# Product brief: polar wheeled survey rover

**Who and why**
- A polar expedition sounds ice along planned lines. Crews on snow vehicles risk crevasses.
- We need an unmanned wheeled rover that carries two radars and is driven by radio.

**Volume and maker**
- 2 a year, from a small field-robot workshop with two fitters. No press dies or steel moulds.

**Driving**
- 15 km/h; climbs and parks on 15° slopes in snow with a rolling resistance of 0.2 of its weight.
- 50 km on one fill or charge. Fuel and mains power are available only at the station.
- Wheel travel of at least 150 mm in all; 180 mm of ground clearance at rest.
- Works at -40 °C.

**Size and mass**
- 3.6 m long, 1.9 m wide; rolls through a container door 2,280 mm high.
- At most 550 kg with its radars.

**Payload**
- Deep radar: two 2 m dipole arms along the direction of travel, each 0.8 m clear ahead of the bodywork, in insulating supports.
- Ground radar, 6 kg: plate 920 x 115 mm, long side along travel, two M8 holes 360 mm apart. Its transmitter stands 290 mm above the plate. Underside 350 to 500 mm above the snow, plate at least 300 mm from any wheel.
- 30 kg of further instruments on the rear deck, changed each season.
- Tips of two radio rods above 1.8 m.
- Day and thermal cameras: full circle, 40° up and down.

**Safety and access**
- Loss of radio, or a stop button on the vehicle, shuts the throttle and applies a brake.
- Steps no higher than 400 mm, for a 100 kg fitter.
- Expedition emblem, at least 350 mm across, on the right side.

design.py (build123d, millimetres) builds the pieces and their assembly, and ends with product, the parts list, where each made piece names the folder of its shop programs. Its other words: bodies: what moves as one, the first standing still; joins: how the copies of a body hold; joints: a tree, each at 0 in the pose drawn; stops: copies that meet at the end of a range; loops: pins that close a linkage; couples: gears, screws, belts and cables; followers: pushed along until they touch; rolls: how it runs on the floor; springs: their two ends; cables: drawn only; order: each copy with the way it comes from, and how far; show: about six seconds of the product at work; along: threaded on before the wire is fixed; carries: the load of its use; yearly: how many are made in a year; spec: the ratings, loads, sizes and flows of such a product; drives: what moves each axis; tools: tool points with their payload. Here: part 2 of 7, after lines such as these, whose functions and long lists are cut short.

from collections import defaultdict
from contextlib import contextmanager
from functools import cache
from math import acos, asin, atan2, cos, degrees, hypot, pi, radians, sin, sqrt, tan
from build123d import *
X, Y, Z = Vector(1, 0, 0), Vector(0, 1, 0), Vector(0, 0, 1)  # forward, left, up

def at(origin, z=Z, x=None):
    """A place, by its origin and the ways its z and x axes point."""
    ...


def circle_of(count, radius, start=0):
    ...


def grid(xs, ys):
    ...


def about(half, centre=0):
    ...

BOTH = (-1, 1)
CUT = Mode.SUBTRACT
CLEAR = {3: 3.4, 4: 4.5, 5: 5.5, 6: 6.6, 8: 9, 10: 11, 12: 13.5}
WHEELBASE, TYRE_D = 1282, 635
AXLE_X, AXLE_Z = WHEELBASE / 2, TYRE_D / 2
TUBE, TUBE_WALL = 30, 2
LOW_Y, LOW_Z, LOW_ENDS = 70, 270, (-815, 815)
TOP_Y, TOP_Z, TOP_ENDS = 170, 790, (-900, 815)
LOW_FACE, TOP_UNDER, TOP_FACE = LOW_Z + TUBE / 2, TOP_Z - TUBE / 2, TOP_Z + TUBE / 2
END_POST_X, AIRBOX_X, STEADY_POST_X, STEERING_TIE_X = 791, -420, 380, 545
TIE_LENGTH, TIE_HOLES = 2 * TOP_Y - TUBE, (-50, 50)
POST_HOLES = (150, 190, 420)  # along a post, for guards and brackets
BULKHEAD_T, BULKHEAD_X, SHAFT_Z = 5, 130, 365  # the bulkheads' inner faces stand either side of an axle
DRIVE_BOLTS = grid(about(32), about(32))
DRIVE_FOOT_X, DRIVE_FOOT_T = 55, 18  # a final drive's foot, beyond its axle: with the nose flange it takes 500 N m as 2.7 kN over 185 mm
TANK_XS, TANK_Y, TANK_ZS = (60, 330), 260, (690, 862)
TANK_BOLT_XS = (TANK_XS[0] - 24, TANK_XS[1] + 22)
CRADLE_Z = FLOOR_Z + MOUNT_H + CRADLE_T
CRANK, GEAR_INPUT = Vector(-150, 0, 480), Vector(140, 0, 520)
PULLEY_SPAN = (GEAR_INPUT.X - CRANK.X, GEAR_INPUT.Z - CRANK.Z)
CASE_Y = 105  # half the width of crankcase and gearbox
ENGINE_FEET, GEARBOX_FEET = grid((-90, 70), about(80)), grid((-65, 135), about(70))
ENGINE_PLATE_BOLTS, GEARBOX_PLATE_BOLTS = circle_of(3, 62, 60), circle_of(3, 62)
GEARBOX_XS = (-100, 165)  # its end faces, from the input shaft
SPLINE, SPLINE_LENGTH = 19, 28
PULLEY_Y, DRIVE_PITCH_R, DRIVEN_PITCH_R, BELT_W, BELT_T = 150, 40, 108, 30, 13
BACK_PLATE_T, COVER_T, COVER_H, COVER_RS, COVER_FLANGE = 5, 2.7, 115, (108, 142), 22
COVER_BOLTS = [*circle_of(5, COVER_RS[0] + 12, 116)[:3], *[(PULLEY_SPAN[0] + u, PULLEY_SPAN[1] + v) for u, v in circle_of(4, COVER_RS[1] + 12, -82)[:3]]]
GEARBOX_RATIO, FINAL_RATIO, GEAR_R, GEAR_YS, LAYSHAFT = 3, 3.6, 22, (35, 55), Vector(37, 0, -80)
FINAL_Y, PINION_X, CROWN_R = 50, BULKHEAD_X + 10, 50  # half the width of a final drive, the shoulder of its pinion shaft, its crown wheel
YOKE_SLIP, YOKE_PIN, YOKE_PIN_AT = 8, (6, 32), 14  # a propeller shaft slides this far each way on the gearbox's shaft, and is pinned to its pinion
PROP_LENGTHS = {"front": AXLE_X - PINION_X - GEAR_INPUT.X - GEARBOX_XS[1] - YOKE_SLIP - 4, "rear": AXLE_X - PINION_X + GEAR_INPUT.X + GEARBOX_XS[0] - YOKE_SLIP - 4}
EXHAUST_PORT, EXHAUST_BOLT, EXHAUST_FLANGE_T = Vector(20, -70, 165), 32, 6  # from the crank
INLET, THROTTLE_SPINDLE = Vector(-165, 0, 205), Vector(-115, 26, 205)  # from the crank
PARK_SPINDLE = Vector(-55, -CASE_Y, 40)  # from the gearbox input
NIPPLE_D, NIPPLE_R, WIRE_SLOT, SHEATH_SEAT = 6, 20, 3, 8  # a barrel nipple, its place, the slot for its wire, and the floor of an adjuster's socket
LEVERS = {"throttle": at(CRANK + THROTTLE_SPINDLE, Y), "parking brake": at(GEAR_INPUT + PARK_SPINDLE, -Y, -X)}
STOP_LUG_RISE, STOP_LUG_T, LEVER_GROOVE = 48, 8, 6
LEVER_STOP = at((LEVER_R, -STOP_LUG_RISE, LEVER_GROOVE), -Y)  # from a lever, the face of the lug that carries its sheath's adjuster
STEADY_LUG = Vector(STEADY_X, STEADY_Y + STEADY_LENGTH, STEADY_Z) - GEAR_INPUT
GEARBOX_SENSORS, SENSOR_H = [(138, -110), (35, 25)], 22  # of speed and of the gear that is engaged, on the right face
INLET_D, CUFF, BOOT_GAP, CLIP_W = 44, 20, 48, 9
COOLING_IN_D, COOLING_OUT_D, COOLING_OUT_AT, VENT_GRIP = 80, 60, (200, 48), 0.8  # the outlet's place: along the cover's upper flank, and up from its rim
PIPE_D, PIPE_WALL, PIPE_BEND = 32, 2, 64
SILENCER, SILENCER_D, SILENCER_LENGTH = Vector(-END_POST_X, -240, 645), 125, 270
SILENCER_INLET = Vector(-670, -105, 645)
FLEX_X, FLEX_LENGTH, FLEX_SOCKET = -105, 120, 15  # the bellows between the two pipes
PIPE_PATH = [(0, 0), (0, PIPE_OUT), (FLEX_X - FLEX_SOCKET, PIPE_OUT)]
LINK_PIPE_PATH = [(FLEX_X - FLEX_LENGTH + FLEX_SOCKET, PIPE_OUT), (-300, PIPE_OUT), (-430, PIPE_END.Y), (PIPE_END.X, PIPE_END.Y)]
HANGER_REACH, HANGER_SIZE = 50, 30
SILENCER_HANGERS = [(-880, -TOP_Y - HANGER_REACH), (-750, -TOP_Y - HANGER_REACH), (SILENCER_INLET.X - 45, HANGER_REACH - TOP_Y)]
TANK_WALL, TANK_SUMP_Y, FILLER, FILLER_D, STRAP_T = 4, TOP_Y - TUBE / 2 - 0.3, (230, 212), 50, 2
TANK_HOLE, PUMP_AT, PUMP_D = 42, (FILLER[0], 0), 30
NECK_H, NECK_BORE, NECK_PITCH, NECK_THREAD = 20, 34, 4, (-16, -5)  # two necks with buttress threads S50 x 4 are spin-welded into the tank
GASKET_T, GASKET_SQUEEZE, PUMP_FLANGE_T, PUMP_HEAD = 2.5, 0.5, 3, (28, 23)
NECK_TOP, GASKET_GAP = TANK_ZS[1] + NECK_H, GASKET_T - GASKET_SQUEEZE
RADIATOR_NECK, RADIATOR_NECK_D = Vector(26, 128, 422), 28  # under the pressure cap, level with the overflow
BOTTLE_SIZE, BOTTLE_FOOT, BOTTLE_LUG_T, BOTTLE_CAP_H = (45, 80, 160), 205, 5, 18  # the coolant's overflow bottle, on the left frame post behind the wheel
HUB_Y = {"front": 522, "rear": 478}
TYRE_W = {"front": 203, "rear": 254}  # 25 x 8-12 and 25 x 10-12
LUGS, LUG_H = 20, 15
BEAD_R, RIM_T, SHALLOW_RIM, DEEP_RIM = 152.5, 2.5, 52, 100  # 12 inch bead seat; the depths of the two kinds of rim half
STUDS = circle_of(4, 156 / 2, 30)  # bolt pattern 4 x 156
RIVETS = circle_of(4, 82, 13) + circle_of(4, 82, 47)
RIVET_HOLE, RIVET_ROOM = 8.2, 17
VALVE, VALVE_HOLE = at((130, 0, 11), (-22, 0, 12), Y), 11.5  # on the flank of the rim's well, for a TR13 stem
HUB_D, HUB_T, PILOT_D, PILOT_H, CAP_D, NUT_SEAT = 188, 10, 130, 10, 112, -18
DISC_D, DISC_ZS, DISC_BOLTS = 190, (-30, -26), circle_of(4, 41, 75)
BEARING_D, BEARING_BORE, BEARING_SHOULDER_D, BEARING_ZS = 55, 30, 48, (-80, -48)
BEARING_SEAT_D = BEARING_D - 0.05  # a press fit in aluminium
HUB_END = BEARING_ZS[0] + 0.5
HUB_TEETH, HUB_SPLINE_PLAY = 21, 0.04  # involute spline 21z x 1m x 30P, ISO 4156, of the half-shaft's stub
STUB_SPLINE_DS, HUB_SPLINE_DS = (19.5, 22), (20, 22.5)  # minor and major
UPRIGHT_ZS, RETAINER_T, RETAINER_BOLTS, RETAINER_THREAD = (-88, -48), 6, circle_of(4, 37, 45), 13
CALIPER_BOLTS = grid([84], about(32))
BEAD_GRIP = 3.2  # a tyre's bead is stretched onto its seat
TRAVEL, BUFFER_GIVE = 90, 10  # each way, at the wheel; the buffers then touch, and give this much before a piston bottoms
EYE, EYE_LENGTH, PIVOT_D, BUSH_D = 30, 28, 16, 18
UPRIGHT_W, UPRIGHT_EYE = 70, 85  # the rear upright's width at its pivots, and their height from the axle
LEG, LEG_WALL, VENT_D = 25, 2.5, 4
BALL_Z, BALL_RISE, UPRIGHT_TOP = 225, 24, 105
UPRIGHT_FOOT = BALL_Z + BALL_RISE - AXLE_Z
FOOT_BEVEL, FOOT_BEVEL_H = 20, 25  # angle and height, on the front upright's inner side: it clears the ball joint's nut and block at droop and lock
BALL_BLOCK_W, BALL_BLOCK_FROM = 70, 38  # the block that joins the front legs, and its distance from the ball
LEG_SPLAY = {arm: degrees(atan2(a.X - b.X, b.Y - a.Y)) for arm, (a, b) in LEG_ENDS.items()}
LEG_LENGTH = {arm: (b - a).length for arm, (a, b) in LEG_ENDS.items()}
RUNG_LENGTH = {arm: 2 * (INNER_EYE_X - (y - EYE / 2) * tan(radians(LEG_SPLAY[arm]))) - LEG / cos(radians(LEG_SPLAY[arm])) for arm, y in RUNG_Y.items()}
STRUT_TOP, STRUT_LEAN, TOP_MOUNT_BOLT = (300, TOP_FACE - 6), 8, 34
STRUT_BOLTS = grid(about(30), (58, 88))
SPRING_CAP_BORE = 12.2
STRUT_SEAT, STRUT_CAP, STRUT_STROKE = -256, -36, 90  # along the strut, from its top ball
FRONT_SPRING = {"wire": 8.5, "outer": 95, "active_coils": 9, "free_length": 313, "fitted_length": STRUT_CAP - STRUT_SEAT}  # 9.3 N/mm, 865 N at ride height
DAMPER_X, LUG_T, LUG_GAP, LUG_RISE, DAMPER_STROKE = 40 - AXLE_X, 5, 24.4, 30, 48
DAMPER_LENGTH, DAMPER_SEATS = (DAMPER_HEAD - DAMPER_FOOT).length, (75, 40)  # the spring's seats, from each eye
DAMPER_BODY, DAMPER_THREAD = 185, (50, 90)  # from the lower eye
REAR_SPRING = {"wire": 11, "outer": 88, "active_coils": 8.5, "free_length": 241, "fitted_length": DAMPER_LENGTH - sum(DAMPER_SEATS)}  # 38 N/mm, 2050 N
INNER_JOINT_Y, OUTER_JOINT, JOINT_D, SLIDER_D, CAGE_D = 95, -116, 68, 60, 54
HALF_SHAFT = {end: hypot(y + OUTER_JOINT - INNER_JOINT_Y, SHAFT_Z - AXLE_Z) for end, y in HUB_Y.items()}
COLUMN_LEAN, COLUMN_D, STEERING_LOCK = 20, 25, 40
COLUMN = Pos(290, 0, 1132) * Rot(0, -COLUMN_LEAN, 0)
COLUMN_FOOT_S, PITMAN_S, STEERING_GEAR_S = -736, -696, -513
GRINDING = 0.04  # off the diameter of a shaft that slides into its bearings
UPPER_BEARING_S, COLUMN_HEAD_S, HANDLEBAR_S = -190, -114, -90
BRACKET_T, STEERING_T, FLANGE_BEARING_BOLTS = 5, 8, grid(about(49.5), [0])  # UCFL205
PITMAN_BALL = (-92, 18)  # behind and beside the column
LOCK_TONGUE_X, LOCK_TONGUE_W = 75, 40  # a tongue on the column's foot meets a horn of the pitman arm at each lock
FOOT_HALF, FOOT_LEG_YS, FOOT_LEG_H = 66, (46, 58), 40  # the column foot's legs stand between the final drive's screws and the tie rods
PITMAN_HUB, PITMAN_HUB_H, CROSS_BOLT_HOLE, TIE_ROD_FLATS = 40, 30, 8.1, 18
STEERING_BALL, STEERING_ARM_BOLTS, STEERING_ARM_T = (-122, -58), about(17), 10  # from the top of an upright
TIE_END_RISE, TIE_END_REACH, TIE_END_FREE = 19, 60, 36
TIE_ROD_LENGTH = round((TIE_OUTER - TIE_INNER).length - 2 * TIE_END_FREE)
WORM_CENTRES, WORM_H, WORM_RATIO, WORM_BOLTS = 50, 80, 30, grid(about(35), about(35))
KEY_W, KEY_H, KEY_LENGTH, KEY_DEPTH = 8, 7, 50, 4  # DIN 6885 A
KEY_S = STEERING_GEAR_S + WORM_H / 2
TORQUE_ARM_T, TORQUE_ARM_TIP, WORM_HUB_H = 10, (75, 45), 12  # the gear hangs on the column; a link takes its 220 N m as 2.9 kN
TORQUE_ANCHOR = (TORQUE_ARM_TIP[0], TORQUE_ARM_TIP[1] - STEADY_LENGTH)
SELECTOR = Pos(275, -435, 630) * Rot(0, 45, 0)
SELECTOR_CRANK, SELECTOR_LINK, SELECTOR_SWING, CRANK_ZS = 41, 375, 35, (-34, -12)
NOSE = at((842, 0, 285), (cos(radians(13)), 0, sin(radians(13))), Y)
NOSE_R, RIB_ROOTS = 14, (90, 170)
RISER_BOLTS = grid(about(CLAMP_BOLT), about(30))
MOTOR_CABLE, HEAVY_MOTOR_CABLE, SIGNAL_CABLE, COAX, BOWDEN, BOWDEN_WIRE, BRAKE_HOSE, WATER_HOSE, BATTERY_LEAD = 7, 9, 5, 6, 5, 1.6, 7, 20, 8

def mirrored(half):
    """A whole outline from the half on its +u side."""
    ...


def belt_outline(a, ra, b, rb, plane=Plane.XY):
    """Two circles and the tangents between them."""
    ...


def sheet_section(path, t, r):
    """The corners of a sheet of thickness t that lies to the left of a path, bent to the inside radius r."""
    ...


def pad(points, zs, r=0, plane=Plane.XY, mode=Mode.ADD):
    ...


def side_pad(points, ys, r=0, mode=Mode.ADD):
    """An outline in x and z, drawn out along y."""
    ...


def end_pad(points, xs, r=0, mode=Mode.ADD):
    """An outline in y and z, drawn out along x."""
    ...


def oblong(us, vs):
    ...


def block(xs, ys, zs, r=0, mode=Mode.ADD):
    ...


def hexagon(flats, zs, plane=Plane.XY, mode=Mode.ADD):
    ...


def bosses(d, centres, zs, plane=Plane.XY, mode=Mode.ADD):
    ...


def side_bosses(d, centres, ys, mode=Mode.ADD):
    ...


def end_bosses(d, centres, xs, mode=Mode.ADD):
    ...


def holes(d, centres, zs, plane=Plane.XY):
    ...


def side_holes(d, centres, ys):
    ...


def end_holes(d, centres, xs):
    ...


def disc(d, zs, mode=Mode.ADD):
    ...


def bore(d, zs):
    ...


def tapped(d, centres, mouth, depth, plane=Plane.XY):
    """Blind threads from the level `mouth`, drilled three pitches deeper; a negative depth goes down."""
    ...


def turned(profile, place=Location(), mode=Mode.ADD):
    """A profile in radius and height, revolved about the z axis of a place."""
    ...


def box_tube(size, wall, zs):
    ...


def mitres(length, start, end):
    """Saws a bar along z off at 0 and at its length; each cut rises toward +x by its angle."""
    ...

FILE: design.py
def make_cable_nipple():
    with BuildPart() as nipple:
        disc(NIPPLE_D, about(4))
    return nipple.part


def make_cable_adjuster():
    with BuildPart() as adjuster:
        disc(6, (-14, SHEATH_SEAT - 2))
        hexagon(8, (SHEATH_SEAT - 2, SHEATH_SEAT + 9))
        bore(BOWDEN + 0.4, (SHEATH_SEAT, SHEATH_SEAT + 9))  # the sheath's ferrule bears on its floor
        bore(WIRE_SLOT, (-14, SHEATH_SEAT))
    return adjuster.part


def make_adjuster_nut():
    with BuildPart() as nut:
        hexagon(10, (0, 3.2))
        bore(6, (0, 3.2))
    return nut.part


def make_gearbox():
    foot, (rear, front) = CRADLE_Z - GEAR_INPUT.Z, GEARBOX_XS
    selector = Plane(Pos(-GEAR_INPUT) * SELECTOR * Pos(0, SELECTOR_LINK, 0))
    stop, lug = (LEVERS["parking brake"] * LEVER_STOP).position - GEAR_INPUT, STEADY_LUG
    with BuildPart() as case:
        side_pad([(rear, foot), (front, foot), (front, -60, 20), (55, 100, 30), (rear, 100, 40)], about(CASE_Y))
        for z in (-130, -80, -30):
            block((rear + 15, 110), (-CASE_Y - 8, -CASE_Y), about(3, z))  # ribs
        bosses(40, [(0, 0)], (-110, CRANK_ZS[0] - 8), selector)
        block(about(8, stop.X), (stop.Y - 8, 5 - CASE_Y), (stop.Z - STOP_LUG_T, stop.Z))  # lug for the cable's adjuster
        end_bosses(30, [(lug.Y, lug.Z)], (70, lug.X))  # for the steady link
        side_pad([(90, lug.Z), (lug.X - 6, lug.Z), (front - 10, -55)], about(8, lug.Y))
        side_bosses(22, GEARBOX_SENSORS, (-CASE_Y - SENSOR_H, -CASE_Y))
        holes(6, [(stop.X, stop.Y)], (stop.Z - STOP_LUG_T, stop.Z))
        end_holes(10, [(lug.Y, lug.Z)], (lug.X - 24, lug.X))
        holes(14.1, [(0, 0)], (-90, 0), selector)
        holes(10, GEARBOX_FEET, (foot, foot + 24))
        side_holes(30.1, [(0, 0)], (-60, CASE_Y))
        side_holes(6, GEARBOX_PLATE_BOLTS, (CASE_Y - 16, CASE_Y))
        side_holes(8.1, [(PARK_SPINDLE.X, PARK_SPINDLE.Z)], (-CASE_Y, 42 - CASE_Y))
        end_holes(30.1, [(0, SHAFT_Z - GEAR_INPUT.Z)], GEARBOX_XS)
        lay, play = [(LAYSHAFT.X, LAYSHAFT.Z)], (GEAR_YS[0] - 0.1, GEAR_YS[1] + 0.1)
        side_holes(30.1, lay, about(70.1))
        side_holes(140, lay, play)
        side_holes(114, lay, about(12))
        side_holes(2 * GEAR_R + 6, [(0, 0)], play)
        end_holes(2 * GEAR_R + 6, [(0, SHAFT_Z - GEAR_INPUT.Z)], about(15.1, LAYSHAFT.X))
    return case.part


def make_gearbox_output_shaft():
    rear, front = GEARBOX_XS[0] - 3, GEARBOX_XS[1] + 3
    with BuildPart() as shaft:
        disc(30, (rear, front))
        disc(2 * GEAR_R, about(15, LAYSHAFT.X))
        hexagon(SPLINE, (rear - YOKE_SLIP - SPLINE_LENGTH, front + YOKE_SLIP + SPLINE_LENGTH))
    return shaft.part


def make_gearbox_selector_arm():
    with BuildPart() as arm:
        extrude(belt_outline((0, 0), 14, (SELECTOR_CRANK, 0), 10, Plane.XY.offset(CRANK_ZS[0])), amount=14, dir=Z)
        disc(14, (-88, CRANK_ZS[0]))
        holes(8, [(SELECTOR_CRANK, 0)], CRANK_ZS)
    return arm.part


def sheaves(pitch_r, rim_r, back):
    """The two cones of a variator pulley, and the housing behind the sliding one."""
    flare = (rim_r - pitch_r) * tan(radians(13))
    half = BELT_W / 2 + 0.1
    turned([(0, -30), (24, -30), (rim_r, -half - flare - 3), (rim_r, -half - flare), (pitch_r, -half), (pitch_r, half), (rim_r, half + flare), (rim_r, half + flare + 3), *back, (0, 50)])
    hexagon(SPLINE + 0.1, (-30, 45), mode=CUT)
    bore(CLEAR[10], (45, 50))


def make_drive_pulley():
    with BuildPart() as pulley:
        sheaves(DRIVE_PITCH_R, 90, [(72, 32), (66, 50)])
        holes(26, circle_of(6, 44), (40, 50))
        with Locations((0, 0, 57)), PolarLocations(44, 6, 30):
            Box(40, 3, 14)  # fan vanes
    return pulley.part


def make_driven_pulley():
    with BuildPart() as pulley:
        sheaves(DRIVEN_PITCH_R, 125, [(55, 26), (50, 50)])
    return pulley.part


def make_variator_belt():
    with BuildPart() as belt:
        extrude(belt_outline((0, 0), DRIVE_PITCH_R + BELT_T, PULLEY_SPAN, DRIVEN_PITCH_R + BELT_T), amount=BELT_W / 2, both=True)
        extrude(belt_outline((0, 0), DRIVE_PITCH_R, PULLEY_SPAN, DRIVEN_PITCH_R), amount=BELT_W / 2, both=True, mode=CUT)
    return belt.part


def seen_from_left(points):
    """Points in x and z, for a piece whose own z points to the rover's left."""
    return [(-x, z) for x, z in points]


def cover_outline(grow, z):
    return belt_outline((0, 0), COVER_RS[0] + grow, seen_from_left([PULLEY_SPAN])[0], COVER_RS[1] + grow, Plane.XY.offset(z))


def make_variator_back_plate():
    zs = (0, BACK_PLATE_T)
    with BuildPart() as plate:
        extrude(cover_outline(COVER_FLANGE, 0), amount=BACK_PLATE_T, dir=Z)
        holes(40, seen_from_left([(0, 0), PULLEY_SPAN]), zs)
        holes(CLEAR[6], seen_from_left(ENGINE_PLATE_BOLTS + [(PULLEY_SPAN[0] + x, PULLEY_SPAN[1] + z) for x, z in GEARBOX_PLATE_BOLTS]), zs)
        holes(4, seen_from_left(COVER_BOLTS), zs)
    return plate.part


def variator_dome(inset, skirt=2):
    """The cover's outside, or with an inset of one wall its inside. Its skirt laps the back plate's edge."""
    with BuildPart() as dome:
        extrude(cover_outline(COVER_FLANGE + 4 - inset + skirt * tan(radians(5)), -skirt), amount=skirt + COVER_T - inset, dir=Z, taper=5)
        fillet(dome.edges().group_by(Axis.Z)[-1], 1.3 if inset else 3.2)
        extrude(cover_outline(-inset, 0), amount=COVER_H - inset, dir=Z, taper=5)
        fillet(dome.edges().group_by(Axis.Z)[-1], 25 - inset)
    return dome.part


def cooling_outlet():
    """The outlet's place on the cover's upper flank, next to the driven pulley."""
    span, (along, high) = Vector(seen_from_left([PULLEY_SPAN])[0]), COOLING_OUT_AT
    out = span.normalized().rotate(Axis.Z, -90 - degrees(asin((COVER_RS[1] - COVER_RS[0]) / span.length)))
    draft = tan(radians(5))
    return at(out * (COVER_RS[0] - high * draft) + Z.cross(out) * along + Z * high, out + Z * draft, out.cross(Z))


def make_variator_cover():
    """The drive pulley's vanes draw air in on its axis and blow it along the belt, round the driven pulley and out at the top."""
    with BuildPart() as cover:
        add(variator_dome(0))
        add(variator_dome(COVER_T), mode=CUT)
        holes(CLEAR[5], seen_from_left(COVER_BOLTS), (0, COVER_T))
        bore(COOLING_IN_D, about(2 * COVER_T, COVER_H))
        holes(COOLING_OUT_D, [(0, 0)], about(2 * COVER_T), Plane(cooling_outlet()))
    return cover.part


def make_variator_inlet():
    r = (COOLING_IN_D + VENT_GRIP) / 2
    with BuildPart() as vent:
        turned([(r - 4, -6), (r - 1, -6), (r, -5), (r, 0), (r + 5, 0), (r + 4, 4), (r - 4, 4)])
        with Locations((0, 0, 2)), PolarLocations(0, 3, angular_range=180):
            Box(2 * r - 4, 3, 3)
    return vent.part


def make_variator_outlet():
    d, rise, bend = COOLING_OUT_D + VENT_GRIP, 55, 40
    with BuildPart() as elbow:
        add(bent_tube([(0, -6), (0, rise), (bend + 30, rise)], d, 3, bend), rotation=(90, 0, 0))
        turned([(d / 2 - 1, 0), (d / 2 + 5, 0), (d / 2 + 5, 4), (d / 2 - 1, 4)])
    return elbow.part


def propeller_shaft(length):
    yoke = [(17, 0), (17, 30), (23, 34), (23, 44), (15, 47), (23, 50), (23, 60), (14, 68)]
    turned([(0, 0), *yoke, *[(r, length - z) for r, z in reversed(yoke)], (0, length)])
    hexagon(SPLINE + 0.1, (0, SPLINE_LENGTH + YOKE_SLIP), mode=CUT)
    hexagon(SPLINE + 0.1, (length - SPLINE_LENGTH - 1, length), mode=CUT)
    end_holes(YOKE_PIN[0], [(0, length + 0.5 - YOKE_PIN_AT)], about(20))


def make_front_propeller_shaft():
    with BuildPart() as shaft:
        propeller_shaft(PROP_LENGTHS["front"])
    return shaft.part


def make_rear_propeller_shaft():
    with BuildPart() as shaft:
        propeller_shaft(PROP_LENGTHS["rear"])
    return shaft.part


def make_yoke_pin():
    d, length = YOKE_PIN
    with BuildPart() as pin:
        disc(d, about(length / 2))
        bore(0.6 * d, about(length / 2))
    return pin.part


def make_final_drive():
    sole = LOW_FACE - SHAFT_Z
    with BuildPart() as case:
        turned([(0, -FINAL_Y), (34, -FINAL_Y), (62, -28), (62, 28), (34, FINAL_Y), (0, FINAL_Y)], at((0, 0, 0), Y))
        side_bosses(16, circle_of(8, 63, 22.5), about(16))  # the bolts of the case's halves
        end_bosses(64, [(0, 0)], (30, BULKHEAD_X))
        end_pad(oblong(about(42), about(42)), (BULKHEAD_X - 16, BULKHEAD_X), 10)
        block(about(15, -DRIVE_FOOT_X), about(LOW_Y + TUBE / 2), (sole, sole + DRIVE_FOOT_T), 6)  # foot
        end_pad(mirrored([(LOW_Y - 14, sole + 10), (26, -28)]), about(13, -DRIVE_FOOT_X))
        holes(8, grid([-DRIVE_FOOT_X], about(LOW_Y)), (sole, sole + DRIVE_FOOT_T))
        end_holes(8, DRIVE_BOLTS, (BULKHEAD_X - 16, BULKHEAD_X))
        end_holes(30.1, [(0, 0)], (0, BULKHEAD_X))
        side_holes(36.1, [(0, 0)], about(FINAL_Y))
        side_holes(2 * CROWN_R + 4, [(0, 0)], about(12.1))
        end_holes(42, [(0, 0)], (0, CROWN_R + 20.4))
        end_holes(44.1, [(0, 0)], (89.9, 100.1))
    return case.part


def make_final_drive_pinion():
    with BuildPart() as pinion:
        disc(30, (CROWN_R + 0.3, PINION_X))
        disc(40, (CROWN_R + 0.3, CROWN_R + 20.3))
        disc(44, (90, 100))
        hexagon(SPLINE, (PINION_X, PINION_X + SPLINE_LENGTH))
        end_holes(YOKE_PIN[0], [(0, PINION_X + YOKE_PIN_AT)], about(20))
    return pinion.part


def make_final_drive_output():
    with BuildPart() as output:
        disc(36, (0.1, FINAL_Y + 2))
        disc(2 * CROWN_R, (0.1, 12))
        hexagon(SPLINE + 0.1, (FINAL_Y - SPLINE_LENGTH, FINAL_Y + 2), mode=CUT)
    return output.part


def make_exhaust_flange():
    with BuildPart() as flange:
        pad([(34, 0, 24), (0, 54, 12), (-34, 0, 24), (0, -54, 12)], (0, EXHAUST_FLANGE_T))
        bore(PIPE_D + 0.3, (0, EXHAUST_FLANGE_T))
        holes(CLEAR[8], grid([0], about(EXHAUST_BOLT)), (0, EXHAUST_FLANGE_T))
    return flange.part


def bent_tube(points, d, wall, radius):
    """A tube bent in the xy plane."""
    with BuildPart() as tube:
        with BuildLine() as path:
            FilletPolyline(*points, radius=radius)
        with BuildSketch(Plane(Vector(points[0]), x_dir=Z, z_dir=Vector(points[1]) - Vector(points[0]))):
            Circle(d / 2)
            Circle(d / 2 - wall, mode=CUT)
        sweep(path=path.wire())
    return tube.part


def make_exhaust_pipe():
    return bent_tube(PIPE_PATH, PIPE_D, PIPE_WALL, PIPE_BEND)


def make_link_pipe():
    return bent_tube(LINK_PIPE_PATH, PIPE_D, PIPE_WALL, PIPE_BEND)


def make_exhaust_bellows():
    r = PIPE_D / 2 + 0.1
    end = [(r, 0), (r + 1.5, 0), (r + 1.5, FLEX_SOCKET - 3), (24, FLEX_SOCKET), (24, FLEX_SOCKET + 12), (23, FLEX_SOCKET + 12)]
    with BuildPart() as bellows:  # its folds lie under a wire braid
        turned([*end, *[(u, FLEX_LENGTH - z) for u, z in reversed(end)]])
    return bellows.part


def make_exhaust_clip():
    return band_clip(44, 14, 1.5)


def make_silencer():
    r, half, inlet = SILENCER_D / 2, SILENCER_LENGTH / 2, SILENCER_INLET - SILENCER
    hangers, top = [(x - SILENCER.X, y - SILENCER.Y) for x, y in SILENCER_HANGERS], TOP_UNDER - HANGER_SIZE - SILENCER.Z
    with BuildPart() as silencer:
        end = [(0, half), (r, half), (r, half - 1.5), (20, half - 1.5), (20, half - 10), (r, half - 10, 12)]  # a heat shield stands off each end
        turned([*end, *[(p[0], -p[1], *p[2:]) for p in reversed(end)]], at((0, 0, 0), X))
        bosses(36, [(45 - half, 0)], (-r - 30, 0))  # the tail pipe blows down, clear of the batteries
        side_bosses(40, [(inlet.X - 45, 0)], (0, inlet.Y - 10))
        end_bosses(44, [(inlet.Y, 0)], (inlet.X - 70, inlet.X))
        bosses(22, hangers, (0, top))
        holes(19, hangers, (r, top - 15))
        holes(8, hangers, (top - 15, top))
        end_holes(PIPE_D + 0.1, [(inlet.Y, 0)], (inlet.X - 55, inlet.X))
        block((inlet.X - 16, inlet.X), about(1, inlet.Y), (0, 30), mode=CUT)  # slit, for the clip
        holes(32, [(45 - half, 0)], (-r - 30, -20))
    return silencer.part


def make_silencer_mount():
    with BuildPart() as mount:
        disc(HANGER_SIZE, (-HANGER_SIZE, 0))
        disc(8, (-HANGER_SIZE - 12, -HANGER_SIZE))
        bore(8, (-11, 0))
    return mount.part


def make_silencer_catch():
    """A hook under the silencer, in case its rubber mounts let go; z runs along the frame post and x outward."""
    face, room = TUBE / 2, SILENCER_D / 2 + 6
    centre = spot(post_place(-END_POST_X, -1).inverse(), *SILENCER)
    lip, floor = centre.X + room, centre.Z - room
    with BuildPart() as catch:
        side_pad(sheet_section([(lip, centre.Z), (lip, floor), (face, floor), (face, POST_HOLES[0] - 14)], BRACKET_T, 8), about(TUBE / 2 - 1))  # clears the bulkhead
        end_holes(CLEAR[6], grid([0], POST_HOLES[:2]), (face, face + BRACKET_T))
    return catch.part


def make_silencer_lug():
    with BuildPart() as lug:
        pad([(-16, -16, 10), (HANGER_REACH - TUBE / 2, -16), (HANGER_REACH - TUBE / 2, 16), (-16, 16, 10)], (0, LUG_T))
        bore(CLEAR[8], (0, LUG_T))
    return lug.part


def make_airbox():
    tip, outlet = CRANK.X + INLET.X - BOOT_GAP - AIRBOX_X, [(0, CRANK.Z + INLET.Z - TOP_UNDER)]
    with BuildPart() as airbox:
        block((-110, tip - CUFF - 2), (-72, 100), (-190, 0), 25)
        fillet(airbox.edges().group_by(Axis.Z)[0], 15)
        end_bosses(50, [(20, -55)], (-135, -100))  # snorkel
        end_bosses(INLET_D, outlet, (0, tip))
        end_holes(INLET_D - 6, outlet, (0, tip))
        holes(6, grid([0], TIE_HOLES), (-16, 0))
    return airbox.part


def make_intake_boot():
    r, length = INLET_D / 2 + 3, BOOT_GAP + 2 * CUFF
    outside = [(r, 0), *[(r + 6 * (k % 2), CUFF + BOOT_GAP * k / 6) for k in range(7)], (r, length)]
    with BuildPart() as boot:
        turned([*outside, *[(u - 3.3, z) for u, z in reversed(outside)]])
    return boot.part


def band_clip(d, width, thick):
    with BuildPart() as clip:
        disc(d + 2 * thick, about(width / 2))
        side_bosses(8, [(d / 2 + 4.3, 0)], about(11))  # its screw
        bore(d, about(width / 2))
    return clip.part


def make_hose_clip():
    return band_clip(INLET_D + 5.6, CLIP_W, 0.8)


def make_radiator():
    top = TOP_Z - SHAFT_Z + 10
    with BuildPart() as radiator:
        block((4, 34), about(100), (110, top - 20))  # core
        for zs in ((100, 130), (top - 34, top)):
            block((0, 38), about(104), zs, 6)  # header tanks
        x, y, z = RADIATOR_NECK
        side_bosses(20, [(x, z - 8)], (100, y))
        bosses(RADIATOR_NECK_D, [(x, y)], (top - 34, top - 2))  # filler neck
        bosses(40, [(x, y)], (top - 2, top + 6))  # pressure cap
        end_bosses(190, [(0, 270)], (-30, 4))  # fan shroud
        end_bosses(80, [(0, 270)], (-65, -30))
        block((-TUBE, 14), about(44), (22, 44))  # foot
        block((4, 14), about(44), (44, 100))
        end_holes(6, grid(TIE_HOLES, [TOP_Z - SHAFT_Z]), (0, 16))
        end_holes(8, DRIVE_BOLTS[1::2], (-TUBE, 18 - TUBE))
    return radiator.part


def make_coolant_bottle():
    deep, wide, high = BOTTLE_SIZE
    top = BOTTLE_FOOT + high
    with BuildPart() as bottle:
        block((0, deep), about(wide / 2), (BOTTLE_FOOT, top), 10)
        block((2, deep - 2), about(wide / 2 - 2), (BOTTLE_FOOT + 2, top - 2), 8, CUT)
        bosses(36, [(deep / 2, 0)], (top, top + BOTTLE_CAP_H))  # cap
        holes(5, [(deep / 2, 0)], (top - 2, top + BOTTLE_CAP_H))
        block((0, BOTTLE_LUG_T), about(TUBE / 2), (POST_HOLES[0] - 15, BOTTLE_FOOT))
        end_holes(CLEAR[6], grid([0], POST_HOLES[:2]), (0, BOTTLE_LUG_T))
    return bottle.part


def tank_body(inset):
    """The tank's outside, or with an inset of one wall its inside. Its wings lie on the upper rails, at z = 0."""
    low, high, r = TANK_ZS[0] - TOP_FACE + inset, TANK_ZS[1] - TOP_FACE - inset, 20 - inset
    with BuildPart() as body:
        end_pad(mirrored([(TANK_SUMP_Y - inset, low, r), (TANK_SUMP_Y - inset, inset, 3 + inset), (TANK_Y - inset, inset, r), (TANK_Y - inset, high, r)]), (TANK_XS[0] + inset, TANK_XS[1] - inset))
        ends = body.edges().group_by(Axis.X)
        fillet(ends[0] + ends[-1], 12 - inset)
    return body.part


def make_fuel_tank():
    with BuildPart() as tank:
        add(tank_body(0))
        add(tank_body(TANK_WALL), mode=CUT)
        holes(TANK_HOLE, [FILLER, PUMP_AT], about(10, TANK_ZS[1] - TOP_FACE))
    return tank.part


def make_tank_neck():
    r, spigot, foot = FILLER_D / 2, TANK_HOLE / 2, -NECK_H - TANK_WALL - 1
    with BuildPart() as neck:
        turned([(NECK_BORE / 2, foot), (spigot - 1, foot), (spigot, foot + 1), (spigot, -NECK_H), (r + 3, -NECK_H), (r + 3, 3 - NECK_H), (r, 3 - NECK_H), (r, -1), (r - 1, 0), (NECK_BORE / 2, 0)])
    return neck.part


def neck_nut(floor):
    """A ribbed cup that screws onto a neck whose top lies at z = 0."""
    zs = (NECK_THREAD[0], floor + 4)
    disc(FILLER_D + 8, zs)
    bosses(4, circle_of(12, FILLER_D / 2 + 3.5, 15), zs)
    bore(FILLER_D, (zs[0], floor))


def make_filler_cap():
    with BuildPart() as cap:
        neck_nut(GASKET_GAP)
        block(about(22), about(4), (GASKET_GAP + 4, GASKET_GAP + 12), 3)
    return cap.part

def make_fuel_pump():
    with BuildPart() as pump:
        disc(PUMP_D, (TANK_ZS[0] - NECK_TOP + 10, GASKET_GAP))
        disc(FILLER_D - 5, (GASKET_GAP, GASKET_GAP + PUMP_FLANGE_T))
        disc(PUMP_HEAD[0], (GASKET_GAP, PUMP_HEAD[1]))
    return pump.part


def make_pump_lock_ring():
    with BuildPart() as nut:
        neck_nut(GASKET_GAP + PUMP_FLANGE_T)
        bore(PUMP_HEAD[0] + 0.4, (0, PUMP_HEAD[1]))
    return nut.part


def make_neck_gasket():
    with BuildPart() as gasket:
        disc(FILLER_D - 5, (-GASKET_SQUEEZE, GASKET_GAP))
        bore(PUMP_D, (-GASKET_SQUEEZE, GASKET_GAP))
    return gasket.part


def make_tank_strap():
    (rear, front), high = TANK_XS, TANK_ZS[1] - TOP_FACE
    with BuildPart() as strap:
        side_pad(sheet_section([(TANK_BOLT_XS[0] - 12, 0), (rear, 0), (rear, high), (front, high), (front, 0), (TANK_BOLT_XS[1] + 12, 0)], STRAP_T, 3), about(12))
        holes(CLEAR[6], grid(TANK_BOLT_XS, [0]), (0, STRAP_T))
    return strap.part


# ---------------------------------------------------------------- Wishbones, struts and dampers


def make_wishbone_eye():
    with BuildPart() as eye:
        block(about(EYE / 2), about(EYE / 2), about(EYE_LENGTH / 2))
        bore(BUSH_D, about(EYE_LENGTH / 2))
        chamfer(eye.edges().filter_by(GeomType.CIRCLE).sort_by(Axis.Z)[-1], 0.5)
    return eye.part


def make_pivot_bush():
    with BuildPart() as bush:
        turned([(PIVOT_D / 2 + 0.03, -16), (BUSH_D / 2 - 0.4, -16), (BUSH_D / 2, -15.2), (BUSH_D / 2, 0), (12, 0), (12, 1), (PIVOT_D / 2 + 0.03, 1)])
    return bush.part


def make_pivot_bar():
    with BuildPart() as bar:
        disc(PIVOT_D, about(BULKHEAD_X))
        for s in BOTH:
            tapped(10, [(0, 0)], s * BULKHEAD_X, -s * 24)
    return bar.part


def make_pivot_screw():
    with BuildPart() as screw:
        turned([(0, -18), (5, -18), (6, -17), (6, 0), (PIVOT_D / 2 - 0.01, 0), (PIVOT_D / 2 - 0.01, 30), (12, 30), (12, 41), (0, 41)])
        hexagon(8, (35, 41), mode=CUT)
    return screw.part


def wishbone_leg(arm):
    with BuildPart() as leg:
        box_tube(LEG, LEG_WALL, (-LEG, LEG_LENGTH[arm] + LEG))
        mitres(LEG_LENGTH[arm], -LEG_SPLAY[arm], -LEG_SPLAY[arm])
        side_holes(VENT_D, [(0, 60)], about(LEG))
    return leg.part


def make_front_wishbone_leg():
    return wishbone_leg("front")


def make_lower_wishbone_leg():
    return wishbone_leg("lower")


def make_upper_wishbone_leg():
    return wishbone_leg("upper")


def wishbone_rung(arm):
    with BuildPart() as rung:
        box_tube(LEG, LEG_WALL, (-LEG, RUNG_LENGTH[arm] + LEG))
        mitres(RUNG_LENGTH[arm], LEG_SPLAY[arm], -LEG_SPLAY[arm])
        side_holes(VENT_D, [(0, RUNG_LENGTH[arm] / 2)], about(LEG))
    return rung.part


def make_lower_wishbone_rung():
    return wishbone_rung("lower")


def make_upper_wishbone_rung():
    return wishbone_rung("upper")


def make_ball_joint_block():
    with BuildPart() as part:
        block(about(EYE / 2), about(EYE / 2), about(BALL_BLOCK_W / 2))
        end_holes(16, [(0, 0)], about(EYE))
    return part.part


def ball_socket(ball, outside, shank, reach):
    """A cup round the origin, open toward +z, on a threaded shank along -y."""
    disc(outside, (-ball / 2 - 4, ball / 5))
    side_bosses(shank, [(0, 0)], (-reach, -outside / 2 + 1))
    Sphere(ball / 2 + 0.03, mode=CUT)


def ball_stud(ball, rise, d, length):
    Sphere(ball / 2)
    disc(ball / 2, (0, rise - 5))
    hexagon(d + 5, (rise - 5, rise))
    disc(d, (rise, rise + length))


def make_ball_joint_socket():
    with BuildPart() as socket:
        ball_socket(24, 36, 16, BALL_BLOCK_FROM + EYE)
    return socket.part


def make_ball_joint_jam_nut():
    with BuildPart() as nut:
        hexagon(24, (0, 8))
        bore(16, (0, 8))
    return nut.part


def make_ball_joint_stud():
    with BuildPart() as stud:
        ball_stud(24, BALL_RISE, 12, 20)
    return stud.part


def make_strut():
    face, axle = HUB_Y["front"] + UPRIGHT_ZS[0] - STRUT_TOP[0], AXLE_Z - STRUT_TOP[1]
    floor = -290 - STRUT_STROKE - BUFFER_GIVE
    with BuildPart() as strut:
        turned([(0, -405), (22, -405), (22, STRUT_SEAT - 16), (50, STRUT_SEAT - 4), (50, STRUT_SEAT), (37, STRUT_SEAT), (36, STRUT_SEAT + 8), (22, STRUT_SEAT + 8), (22, -165), (0, -165)], Rot(STRUT_LEAN, 0, 0))
        side_pad(oblong(about(42), (axle + 46, axle + 100)), (face - 14, face), 8)  # foot
        end_pad([(60, axle + 82), (face - 10, axle + 55), (face - 10, axle + 98), (55, axle + 140)], about(14))
        side_holes(8, [(x, axle + z) for x, z in STRUT_BOLTS], (face - 14, face))
        turned([(0, floor), (19, floor), (19, STRUT_STROKE - 275), (10.05, STRUT_STROKE - 275), (10.05, -160), (0, -160)], Rot(STRUT_LEAN, 0, 0), CUT)
    return strut.part


def make_strut_rod():
    with BuildPart() as piston:
        turned([(0, -290), (18.95, -290), (18.95, -275), (10, -275), (10, STRUT_CAP - 6), (6, STRUT_CAP - 6), (6, 26), (0, 26)])
    return piston.part


def make_spring_cap():
    with BuildPart() as cap:
        turned([(SPRING_CAP_BORE / 2, STRUT_CAP - 6), (36, STRUT_CAP - 6), (37, STRUT_CAP - 5), (37, STRUT_CAP), (49, STRUT_CAP), (49, STRUT_CAP + 6), (14, STRUT_CAP + 14), (8, -14), (8, -8), (SPRING_CAP_BORE / 2, -8)])
    return cap.part


def make_top_mount():
    with BuildPart() as mount:
        block(about(TOP_MOUNT_BOLT + 12), about(26), about(6), 18)
        Sphere(11.53, mode=CUT)
        holes(8, grid(about(TOP_MOUNT_BOLT), [0]), about(6))
    return mount.part


def make_top_mount_ball():
    with BuildPart() as ball:
        Sphere(11.5)
        disc(30, about(8), Mode.INTERSECT)
        bore(12, about(8))
    return ball.part


def coil_spring(wire, outer, fitted_length, **_):
    with BuildPart() as spring:
        disc(outer, (0, fitted_length))
        bore(outer - 2 * wire, (0, fitted_length))
    return spring.part


def make_front_spring():
    return coil_spring(**FRONT_SPRING)


def make_rear_spring():
    return coil_spring(**REAR_SPRING)


def damper_eye(z):
    end_bosses(28, [(0, z)], about(12))
    end_holes(10.1, [(0, z)], about(12))


def make_damper():
    floor, (low, high) = 105 - DAMPER_STROKE - BUFFER_GIVE, DAMPER_THREAD
    with BuildPart() as damper:
        turned([(0, 8), (10, 8), (10, 24), (22, 28), (22, low), (24, low), (24, high), (22, high), (22, DAMPER_BODY), (7.05, DAMPER_BODY),
                (7.05, 120 + DAMPER_STROKE), (19, 120 + DAMPER_STROKE), (19, floor), (0, floor)])
        damper_eye(0)
    return damper.part


def make_damper_rod():
    seat = DAMPER_LENGTH - DAMPER_SEATS[1]
    with BuildPart() as piston:
        turned([(0, 105), (18.95, 105), (18.95, 120), (7, 120), (7, seat - 6), (32, seat - 6), (32, seat), (45, seat), (45, seat + 4), (10, seat + 12), (10, DAMPER_LENGTH - 8), (0, DAMPER_LENGTH - 8)])
        damper_eye(DAMPER_LENGTH)
    return piston.part


def make_strut_bump_stop():
    with BuildPart() as stop:
        turned([(9.7, 0), (21, 0), (21, -12), (17, -38), (9.7, -38)])
    return stop.part


def make_damper_bump_stop():
    with BuildPart() as stop:
        turned([(7, 0), (21, 0), (21, -10), (18, -24), (7, -24)], Pos(0, 0, DAMPER_LENGTH - DAMPER_SEATS[1] - 6))
    return stop.part


def make_preload_ring():
    with BuildPart() as ring:
        turned([(24, -10), (45, -10), (45, 0), (32, 0), (32, 6), (24, 6)])
        holes(8, circle_of(6, 46), (-10, -3))
    return ring.part


# ---------------------------------------------------------------- Half-shafts


def spline_corners(diameters, play=0):
    """The outline of the stub's spline, or with play of the hub's; each flank runs through three points of its involute."""
    def involute(d):
        angle = acos(HUB_TEETH * cos(radians(30)) / d)
        return tan(angle) - angle

    flank = [(d / 2, (pi / 2 + play) / HUB_TEETH + involute(HUB_TEETH) - involute(d)) for d in (diameters[0], HUB_TEETH, diameters[1])]
    tooth = [(r, -half) for r, half in flank] + flank[::-1]
    return [(r * cos(2 * pi * k / HUB_TEETH + turn), r * sin(2 * pi * k / HUB_TEETH + turn)) for k in range(HUB_TEETH) for r, turn in tooth]


def make_inner_joint_cup():
    back = FINAL_Y + 2 - INNER_JOINT_Y
    with BuildPart() as cup:
        turned([(0, back), (JOINT_D / 2 - 6, back), (JOINT_D / 2, back + 6), (JOINT_D / 2, 14), (SLIDER_D / 2 + 0.05, 14), (SLIDER_D / 2 + 0.05, back + 6), (0, back + 6)])
        hexagon(SPLINE + 0.1, (back - SPLINE_LENGTH, back))  # driven into the final drive
    return cup.part


def make_outer_joint_bell():
    with BuildPart() as bell:
        turned([(0, OUTER_JOINT - 5), (JOINT_D / 2, OUTER_JOINT - 5), (JOINT_D / 2, OUTER_JOINT + 14), (19, UPRIGHT_ZS[0] - 2), (19, BEARING_ZS[0]), (0, BEARING_ZS[0])])
        pad(spline_corners(STUB_SPLINE_DS), (BEARING_ZS[0], NUT_SEAT - 2))
        disc(16, (NUT_SEAT - 2, NUT_SEAT + 24))
        with Locations((0, 0, OUTER_JOINT)):
            Sphere(CAGE_D / 2 + 0.05, mode=CUT)
    return bell.part


def make_joint_slider():
    """The ring of balls that plunges in the inner cup"""
    with BuildPart() as slider:
        disc(SLIDER_D, about(5))
        Sphere(CAGE_D / 2 + 0.05, mode=CUT)
    return slider.part


def make_joint_cage():
    with BuildPart() as cage:
        Sphere(CAGE_D / 2)
        disc(CAGE_D + 2, about(5), Mode.INTERSECT)
        Sphere(20.05, mode=CUT)
    return cage.part


def half_shaft_bar(end):
    with BuildPart() as bar:
        disc(20, (0, HALF_SHAFT[end]))
        with Locations((0, 0, 0), (0, 0, HALF_SHAFT[end])):
            Sphere(20)
    return bar.part


def make_front_half_shaft():
    return half_shaft_bar("front")


def make_rear_half_shaft():
    return half_shaft_bar("rear")


def make_joint_boot():
    folds = [(30, 22), (23, 30), (28, 38), (19, 46), (24, 54), (15, 62), (19, 69), (12.5, 76)]
    with BuildPart() as boot:
        turned([*folds, (12.5, 84), (10, 84), *[(r - 2.5, z) for r, z in reversed(folds)]])
    return boot.part


# ---------------------------------------------------------------- Uprights, hubs, brakes and wheels


def upright(half):
    """A block with the wheel bearing's seat, open outward; y is up."""
    inner, outer = UPRIGHT_ZS
    pad(mirrored(half), UPRIGHT_ZS, 8)
    turned([(0, inner), (BEARING_SHOULDER_D / 2, inner), (BEARING_SHOULDER_D / 2, BEARING_ZS[0]), (BEARING_SEAT_D / 2, BEARING_ZS[0]), (BEARING_SEAT_D / 2, outer - 0.5), (BEARING_D / 2 + 0.5, outer), (0, outer)], mode=CUT)
    tapped(6, RETAINER_BOLTS, outer, -RETAINER_THREAD)


def make_front_upright():
    inner, middle = UPRIGHT_ZS[0], sum(UPRIGHT_ZS) / 2
    with BuildPart() as part:
        upright([(16, UPRIGHT_FOOT), (42, -30), (42, UPRIGHT_TOP)])
        end_pad([(UPRIGHT_FOOT, inner), (UPRIGHT_FOOT + FOOT_BEVEL_H, inner), (UPRIGHT_FOOT, inner + FOOT_BEVEL_H * tan(radians(FOOT_BEVEL)))], about(42), mode=CUT)
        holes(CLEAR[8], STRUT_BOLTS, UPRIGHT_ZS)
        tapped(12, [(0, middle)], -UPRIGHT_FOOT, -24, Plane.XZ)
        tapped(10, grid(STEERING_ARM_BOLTS, [middle]), -UPRIGHT_TOP, 20, Plane.XZ)
    return part.part


def make_rear_upright():
    tip, half = UPRIGHT_EYE + 19, UPRIGHT_W / 2
    with BuildPart() as part:
        upright([(half, -tip, 4), (half, -60, 15), (42, -36), (42, 36), (half, 60, 15), (half, tip, 4)])
        for s in BOTH:
            tapped(12, grid(about(UPRIGHT_EYE), [sum(UPRIGHT_ZS) / 2]), s * half, -s * 22, Plane.YZ)
    return part.part


def make_hub_bearing_outer_ring():
    with BuildPart() as ring:
        disc(BEARING_D, BEARING_ZS)
        bore(40.1, BEARING_ZS)
    return ring.part


def make_hub_bearing_inner_ring():
    with BuildPart() as ring:
        disc(40, BEARING_ZS)
        bore(BEARING_BORE, BEARING_ZS)
    return ring.part


def make_bearing_retainer():
    with BuildPart() as plate:
        pad([(-40, -40), (98, -44), (98, -20), (62, -20), (62, 20), (98, 20), (98, 44), (-40, 40)], (0, RETAINER_T), 8)
        bore(BEARING_SHOULDER_D, (0, RETAINER_T))
        holes(CLEAR[6], RETAINER_BOLTS, (0, RETAINER_T))
        holes(CLEAR[8], CALIPER_BOLTS, (0, RETAINER_T))
    return plate.part


@cache
def make_hub():
    r, pilot, cap = BEARING_BORE / 2 + 0.01, PILOT_D / 2 - 0.2, CAP_D / 2
    with BuildPart() as hub:
        turned([(0, HUB_END), (r - 1, HUB_END), (r, HUB_END + 1), (r, BEARING_ZS[1]), (19, BEARING_ZS[1]), (19, DISC_ZS[0] - 8), (29.9, DISC_ZS[0] - 1), (29.9, DISC_ZS[1]), (50, DISC_ZS[1]), (50, -HUB_T),
                (HUB_D / 2, -HUB_T), (HUB_D / 2, 0), (pilot, 0), (pilot, PILOT_H - 1), (pilot - 1, PILOT_H), (cap + 0.5, PILOT_H), (cap, PILOT_H - 0.5), (cap, 0), (22, 0), (22, NUT_SEAT), (0, NUT_SEAT)])
        pad(spline_corners(HUB_SPLINE_DS, HUB_SPLINE_PLAY), (HUB_END, NUT_SEAT), mode=CUT)
        holes(10, STUDS, (-HUB_T, 0))
        holes(RIVET_ROOM, RIVETS, (-HUB_T, 0))  # room for the rim's rivets
        tapped(6, DISC_BOLTS, DISC_ZS[1], 11)
    return hub.part


def make_wheel_stud():
    with BuildPart() as stud:
        disc(16, (-HUB_T - 3, -HUB_T))
        disc(10, (-HUB_T, 20))
    return stud.part


def make_wheel_nut():
    with BuildPart() as nut:
        disc(20, (0, 2))
        hexagon(15, (2, 11))
        bore(10, (0, 11))
    return nut.part


def make_hub_washer():
    with BuildPart() as washer:
        disc(30, (0, 3))
        bore(17, (0, 3))
    return washer.part


def make_hub_cap():
    with BuildPart() as cap:
        turned(sheet_section([(CAP_D / 2 + 1.2, 0), (CAP_D / 2 + 1.2, 10), (32, 13), (27, 28), (0, 28)], 4, 1))
    return cap.part


def make_brake_disc():
    with BuildPart() as part:
        disc(DISC_D, DISC_ZS)
        bore(60.2, DISC_ZS)
        holes(CLEAR[6], DISC_BOLTS, DISC_ZS)
        holes(9, circle_of(12, 80), DISC_ZS)
    return part.part


def make_caliper():
    seat = UPRIGHT_ZS[1] + RETAINER_T
    with BuildPart() as caliper:
        pad([(66, -42), (100, -42), (112, -20), (112, 20), (100, 42), (66, 42)], (seat, -HUB_T - 6), 6)
        bosses(36, [(84, 0)], (seat - 24, seat))
        bore(DISC_D + 4, (DISC_ZS[0] - 0.5, DISC_ZS[1] + 0.5))
        holes(8, CALIPER_BOLTS, (seat, DISC_ZS[0]))
    return caliper.part


def rim_section(depth):
    """Half a rim, from its centre hole to its flange. The tyre lies against the first half of these corners."""
    return sheet_section([(PILOT_D / 2, 0), (124, 0), (136, 22), (BEAD_R, 28), (BEAD_R, depth), (170, depth + 3)], RIM_T, 4)


def rim_half(depth):
    with BuildPart() as half:
        turned(rim_section(depth))
        holes(CLEAR[10], STUDS, (0, RIM_T))
        holes(RIVET_HOLE, RIVETS, (0, RIM_T))
        holes(VALVE_HOLE, [(0, 0)], (-1, RIM_T + 1), Plane(VALVE))  # the rim band covers the inner half's
    return half.part


def make_shallow_rim_half():
    return rim_half(SHALLOW_RIM)


def make_deep_rim_half():
    return rim_half(DEEP_RIM)


def make_tyre_valve():
    with BuildPart() as valve:
        turned([(0, -2), (8, -2), (8, 0), (6, 0), (6, 8), (4, 24), (4.8, 24), (4.8, 35, 1), (0, 35)])
    return valve.part


def make_rim_rivet():
    with BuildPart() as rivet:
        head = [(0, 4.8), (5.2, 4.8, 6), (7, 0), (4, 0)]
        turned([*head, *[(p[0], -2 * RIM_T - p[1], *p[2:]) for p in reversed(head)]])
    return rivet.part


def tyre(width, rim_width):
    """A carcass about z with a chevron of long shoulder lugs and short centre blocks."""
    r, crown, half, bead = TYRE_D / 2, TYRE_D / 2 - LUG_H, width / 2, rim_width / 2 - 0.1

    def section(points):
        return [*points, *[(p[0], -p[1], *p[2:]) for p in reversed(points)]]

    shoulder = [(0.44 * half, -30), (0.74 * half, -12), (half + 5, -8), (half + 5, 32), (0.66 * half, 26), (0.34 * half, 2)]
    centre = [(0.04 * half, -28), (0.36 * half, -4), (0.26 * half, 22), (-0.06 * half, -6)]
    lugs = []
    for s in BOTH:
        for shape, ahead in ((shoulder, 0.5), (centre, 0)):
            with BuildPart() as lug:
                side_pad(section([(r - 56, half - 22), (r - 50, half - 5), (r - 22, half - 6), (r - 7, half - 24), (r - 0.5, half * 0.4)]), about(50))
                end_pad([(y, s * z) for z, y in shape], (r - 70, r + 5), mode=Mode.INTERSECT)
            lugs += [Rot(0, 0, (k + ahead + (s > 0) / 2) * 360 / LUGS) * lug.part for k in range(LUGS)]
    with BuildPart() as part:
        turned(section([(BEAD_R - BEAD_GRIP, bead - 6), (BEAD_R + 4, bead), (172, bead + 3), (215, half + 2, 90), (272, half - 9), (crown - 10, half - 26), (crown, half * 0.3)]), Rot(0, 0, 4))
        add(lugs)
        turned(section([(BEAD_R - 5, bead - 18), (175, bead - 12), (220, half - 12), (250, half - 16)]), mode=CUT)
    return part.part


def make_front_tyre():
    return tyre(TYRE_W["front"], SHALLOW_RIM + DEEP_RIM)


def make_rear_tyre():
    return tyre(TYRE_W["rear"], 2 * DEEP_RIM)


# ---------------------------------------------------------------- Steering


def on_column(s, x, z):
    """Where a point of the rover's middle plane lies for a piece that sits at the height s on the column."""
    local = spot((COLUMN * Pos(0, 0, s)).inverse(), x, 0, z)
    return local.X, local.Z


def column_plane_z(s, x):
    """The height above the ground, at x, of the plane square to the column at s."""
    centre = spot(COLUMN, z=s)
    return centre.Z + (x - centre.X) * tan(radians(COLUMN_LEAN))


def make_column_foot():
    x = AXLE_X - BULKHEAD_X - BULKHEAD_T
    bend = column_plane_z(COLUMN_FOOT_S - BRACKET_T, x)
    upright_face = Plane((COLUMN * Pos(0, 0, COLUMN_FOOT_S)).inverse() * at((x, 0, SHAFT_Z), X))
    front, horns = LOCK_TONGUE_X + BRACKET_T, PITMAN_S - COLUMN_FOOT_S
    top = horns + STEERING_T + 3
    with BuildPart() as foot:
        side_pad(sheet_section([on_column(COLUMN_FOOT_S, x, SHAFT_Z), on_column(COLUMN_FOOT_S, x, bend), (front, -BRACKET_T), (front, top)], BRACKET_T, 6), about(FOOT_HALF))
        pad(oblong(about(FOOT_LEG_YS[0]), (-20, FOOT_LEG_H)), (-10, 2), 4, upright_face, CUT)  # clears the propeller shaft and the final drive's screws
        for s in BOTH:
            leg, edge, tongue = s * FOOT_LEG_YS[1], s * FOOT_HALF, s * LOCK_TONGUE_W / 2
            pad([(leg, 0), (edge, 0), (edge, FOOT_LEG_H + 8), (leg, FOOT_LEG_H, 4)], (-10, 2), 0, upright_face, CUT)
            end_pad([(edge, 20), (edge, top), (tongue, top), (tongue, horns - 5, 4)], (LOCK_TONGUE_X, front), mode=CUT)
        bore(COLUMN_D + 5, (-BRACKET_T, 0))
        holes(CLEAR[12], [(y, x) for x, y in FLANGE_BEARING_BOLTS], (-BRACKET_T, 0))
    return foot.part


def make_steering_gear_bracket():
    x = STEERING_TIE_X + TUBE / 2 + BRACKET_T
    bend = column_plane_z(STEERING_GEAR_S - TORQUE_ARM_T, x)
    with BuildPart() as bracket:
        side_pad(sheet_section([(TORQUE_ANCHOR[0] - 17, -TORQUE_ARM_T), on_column(STEERING_GEAR_S, x, bend), on_column(STEERING_GEAR_S, x, TOP_Z + 8)], BRACKET_T, 6), (TORQUE_ANCHOR[1] - 20, -10))
        holes(10.3, [TORQUE_ANCHOR], (-TORQUE_ARM_T, 0))
    return bracket.part


def make_torque_arm():
    x, y = TORQUE_ARM_TIP
    zs = (-TORQUE_ARM_T, 0)
    with BuildPart() as arm:
        pad([(-50, -50), (50, -50), (50, y - 45), (x + 16, y - 14), (x + 16, y + 16), (50, y + 16), (-50, 50)], zs, 12)
        bore(42, zs)
        holes(CLEAR[8], WORM_BOLTS, zs)
        holes(10, [TORQUE_ARM_TIP], zs)
    return arm.part


def make_column_bearing():
    with BuildPart() as housing:
        for centre in FLANGE_BEARING_BOLTS:
            extrude(belt_outline((0, 0), 34, centre, 15.5), amount=14, dir=Z)
        turned([(0, 14), (32, 14), (31, 27), (0, 27)])
        bore(33.8, (0, 27))
        holes(14, FLANGE_BEARING_BOLTS, (0, 14))
    return housing.part


def make_column_bearing_ring():
    with BuildPart() as ring:
        disc(33.7, (1.7, 35.8))
        bore(COLUMN_D + 0.02, (0, 36))
        side_holes(6, [(0, 31)], (0, 20))
    return ring.part


def make_steering_gear():
    worm = [(WORM_CENTRES, WORM_H / 2)]
    with BuildPart() as case:
        block(about(56), about(56), (0, WORM_H), 30)
        side_bosses(56, worm, about(62))
        side_bosses(62, worm, (62, 125))  # planetary stage
        side_bosses(58, worm, (125, 235))  # motor and encoder
        bore(40.1, (0, WORM_H))
        bore(82, about(11.1, WORM_H / 2))
        side_holes(20.1, worm, about(50))
        holes(8, WORM_BOLTS, (0, 18))
    return case.part


def make_steering_worm_wheel():
    top = WORM_H + WORM_HUB_H
    with BuildPart() as wheel:
        disc(40, (1, top))
        disc(79, about(11, WORM_H / 2))
        bore(COLUMN_D + 0.04, (0, top))
        block((0, COLUMN_D / 2 + 3.3), about(KEY_W / 2 + 0.02), (0, top), mode=CUT)
        side_holes(6, [(0, top - WORM_HUB_H / 2)], (0, 21))
    return wheel.part


def make_steering_worm():
    with BuildPart() as worm:
        side_bosses(20, [(WORM_CENTRES, WORM_H / 2)], about(49.8))
    return worm.part


def make_steering_column():
    with BuildPart() as column:
        disc(COLUMN_D - GRINDING, (COLUMN_FOOT_S, COLUMN_HEAD_S))
        with BuildSketch(Plane.YZ.offset(COLUMN_D / 2 - KEY_DEPTH)):
            with Locations((0, KEY_S)):
                SlotOverall(KEY_LENGTH, KEY_W, rotation=90)
        extrude(amount=KEY_H, mode=CUT)
        side_holes(CROSS_BOLT_HOLE, [(0, PITMAN_S + STEERING_T + PITMAN_HUB_H / 2)], about(COLUMN_D))
    return column.part


def make_column_key():
    with BuildPart() as key:
        with BuildSketch():
            SlotOverall(KEY_LENGTH, KEY_W, rotation=90)
        extrude(amount=KEY_H)
    return key.part


def make_column_head():
    with BuildPart() as head:
        block(about(32), about(48), (0, STEERING_T), 8)
        holes(6, RISER_BOLTS, (0, STEERING_T))
    return head.part


def make_pitman_arm():
    (x, y), tip, face = PITMAN_BALL, LOCK_TONGUE_X + 12, LOCK_TONGUE_W / 2
    horn = [Vector(u, v).rotate(Axis.Z, STEERING_LOCK) for u, v in ((56, face), (tip, face), (tip, face + 16))]
    half = [(40, 0), *[(p.X, p.Y, 4) for p in horn], (-16, 28), (x - 16, y + 17)]
    with BuildPart() as arm:
        pad([*half, *[(p[0], -p[1], *p[2:]) for p in reversed(half[1:])]], (0, STEERING_T), 14)
        bore(COLUMN_D + 0.6, (0, STEERING_T))
        holes(10.3, grid([x], about(y)), (0, STEERING_T))
    return arm.part


def make_pitman_hub():
    with BuildPart() as hub:
        block(about(PITMAN_HUB / 2), about(PITMAN_HUB / 2), (0, PITMAN_HUB_H))
        bore(COLUMN_D + 0.03, (0, PITMAN_HUB_H))
        chamfer(hub.edges().filter_by(GeomType.CIRCLE).sort_by(Axis.Z)[-1], 0.5)
        side_holes(CROSS_BOLT_HOLE, [(0, PITMAN_HUB_H / 2)], about(PITMAN_HUB / 2))
    return hub.part


def make_steering_arm():
    x, y = STEERING_BALL
    with BuildPart() as arm:
        pad([(32, 17), (-42, 17), (-88, y + 16, 50), (x - 16, y + 16), (x - 16, y - 16), (-72, y - 16), (-26, -17, 50), (32, -17)], about(STEERING_ARM_T / 2), 12)
        holes(10.3, grid(STEERING_ARM_BOLTS, [0]), about(STEERING_ARM_T))
        holes(10.3, [STEERING_BALL], about(STEERING_ARM_T))
    return arm.part


def make_tie_rod():
    """A turnbuckle that sets the toe: its thread at -z, the inner end, is left-handed."""
    with BuildPart() as bar:
        hexagon(TIE_ROD_FLATS, about(TIE_ROD_LENGTH / 2))
        for s in BOTH:
            tapped(12, [(0, 0)], s * TIE_ROD_LENGTH / 2, -s * 30)
    return bar.part


def make_tie_rod_jam_nut():
    with BuildPart() as nut:
        hexagon(18, (0, 6))
        bore(12, (0, 6))
    return nut.part


def make_tie_rod_socket():
    with BuildPart() as socket:
        ball_socket(18, 28, 12, TIE_END_REACH)
    return socket.part


def make_tie_rod_stud():
    with BuildPart() as stud:
        ball_stud(18, TIE_END_RISE, 10, 22)
    return stud.part


# ---------------------------------------------------------------- Nose


def on_nose(x, y, z):
    return spot(NOSE.inverse(), x, y, z)


def faceted(facets, sides, inset):
    """A convex body between facets, with round edges."""
    with BuildPart() as body:
        block(about(500), (-100, 700), (-60, 400))
        for point, normal in dict.fromkeys(((x, s * y, z), (u, s * v, w)) for (x, y, z), (u, v, w) in facets for s in sides):
            out = way(NOSE.inverse(), normal).normalized()
            split(bisect_by=Plane(on_nose(*point) - out * NOSE_R, z_dir=out), keep=Keep.BOTTOM)
        offset(amount=NOSE_R - inset, kind=Kind.ARC)
    return body.part
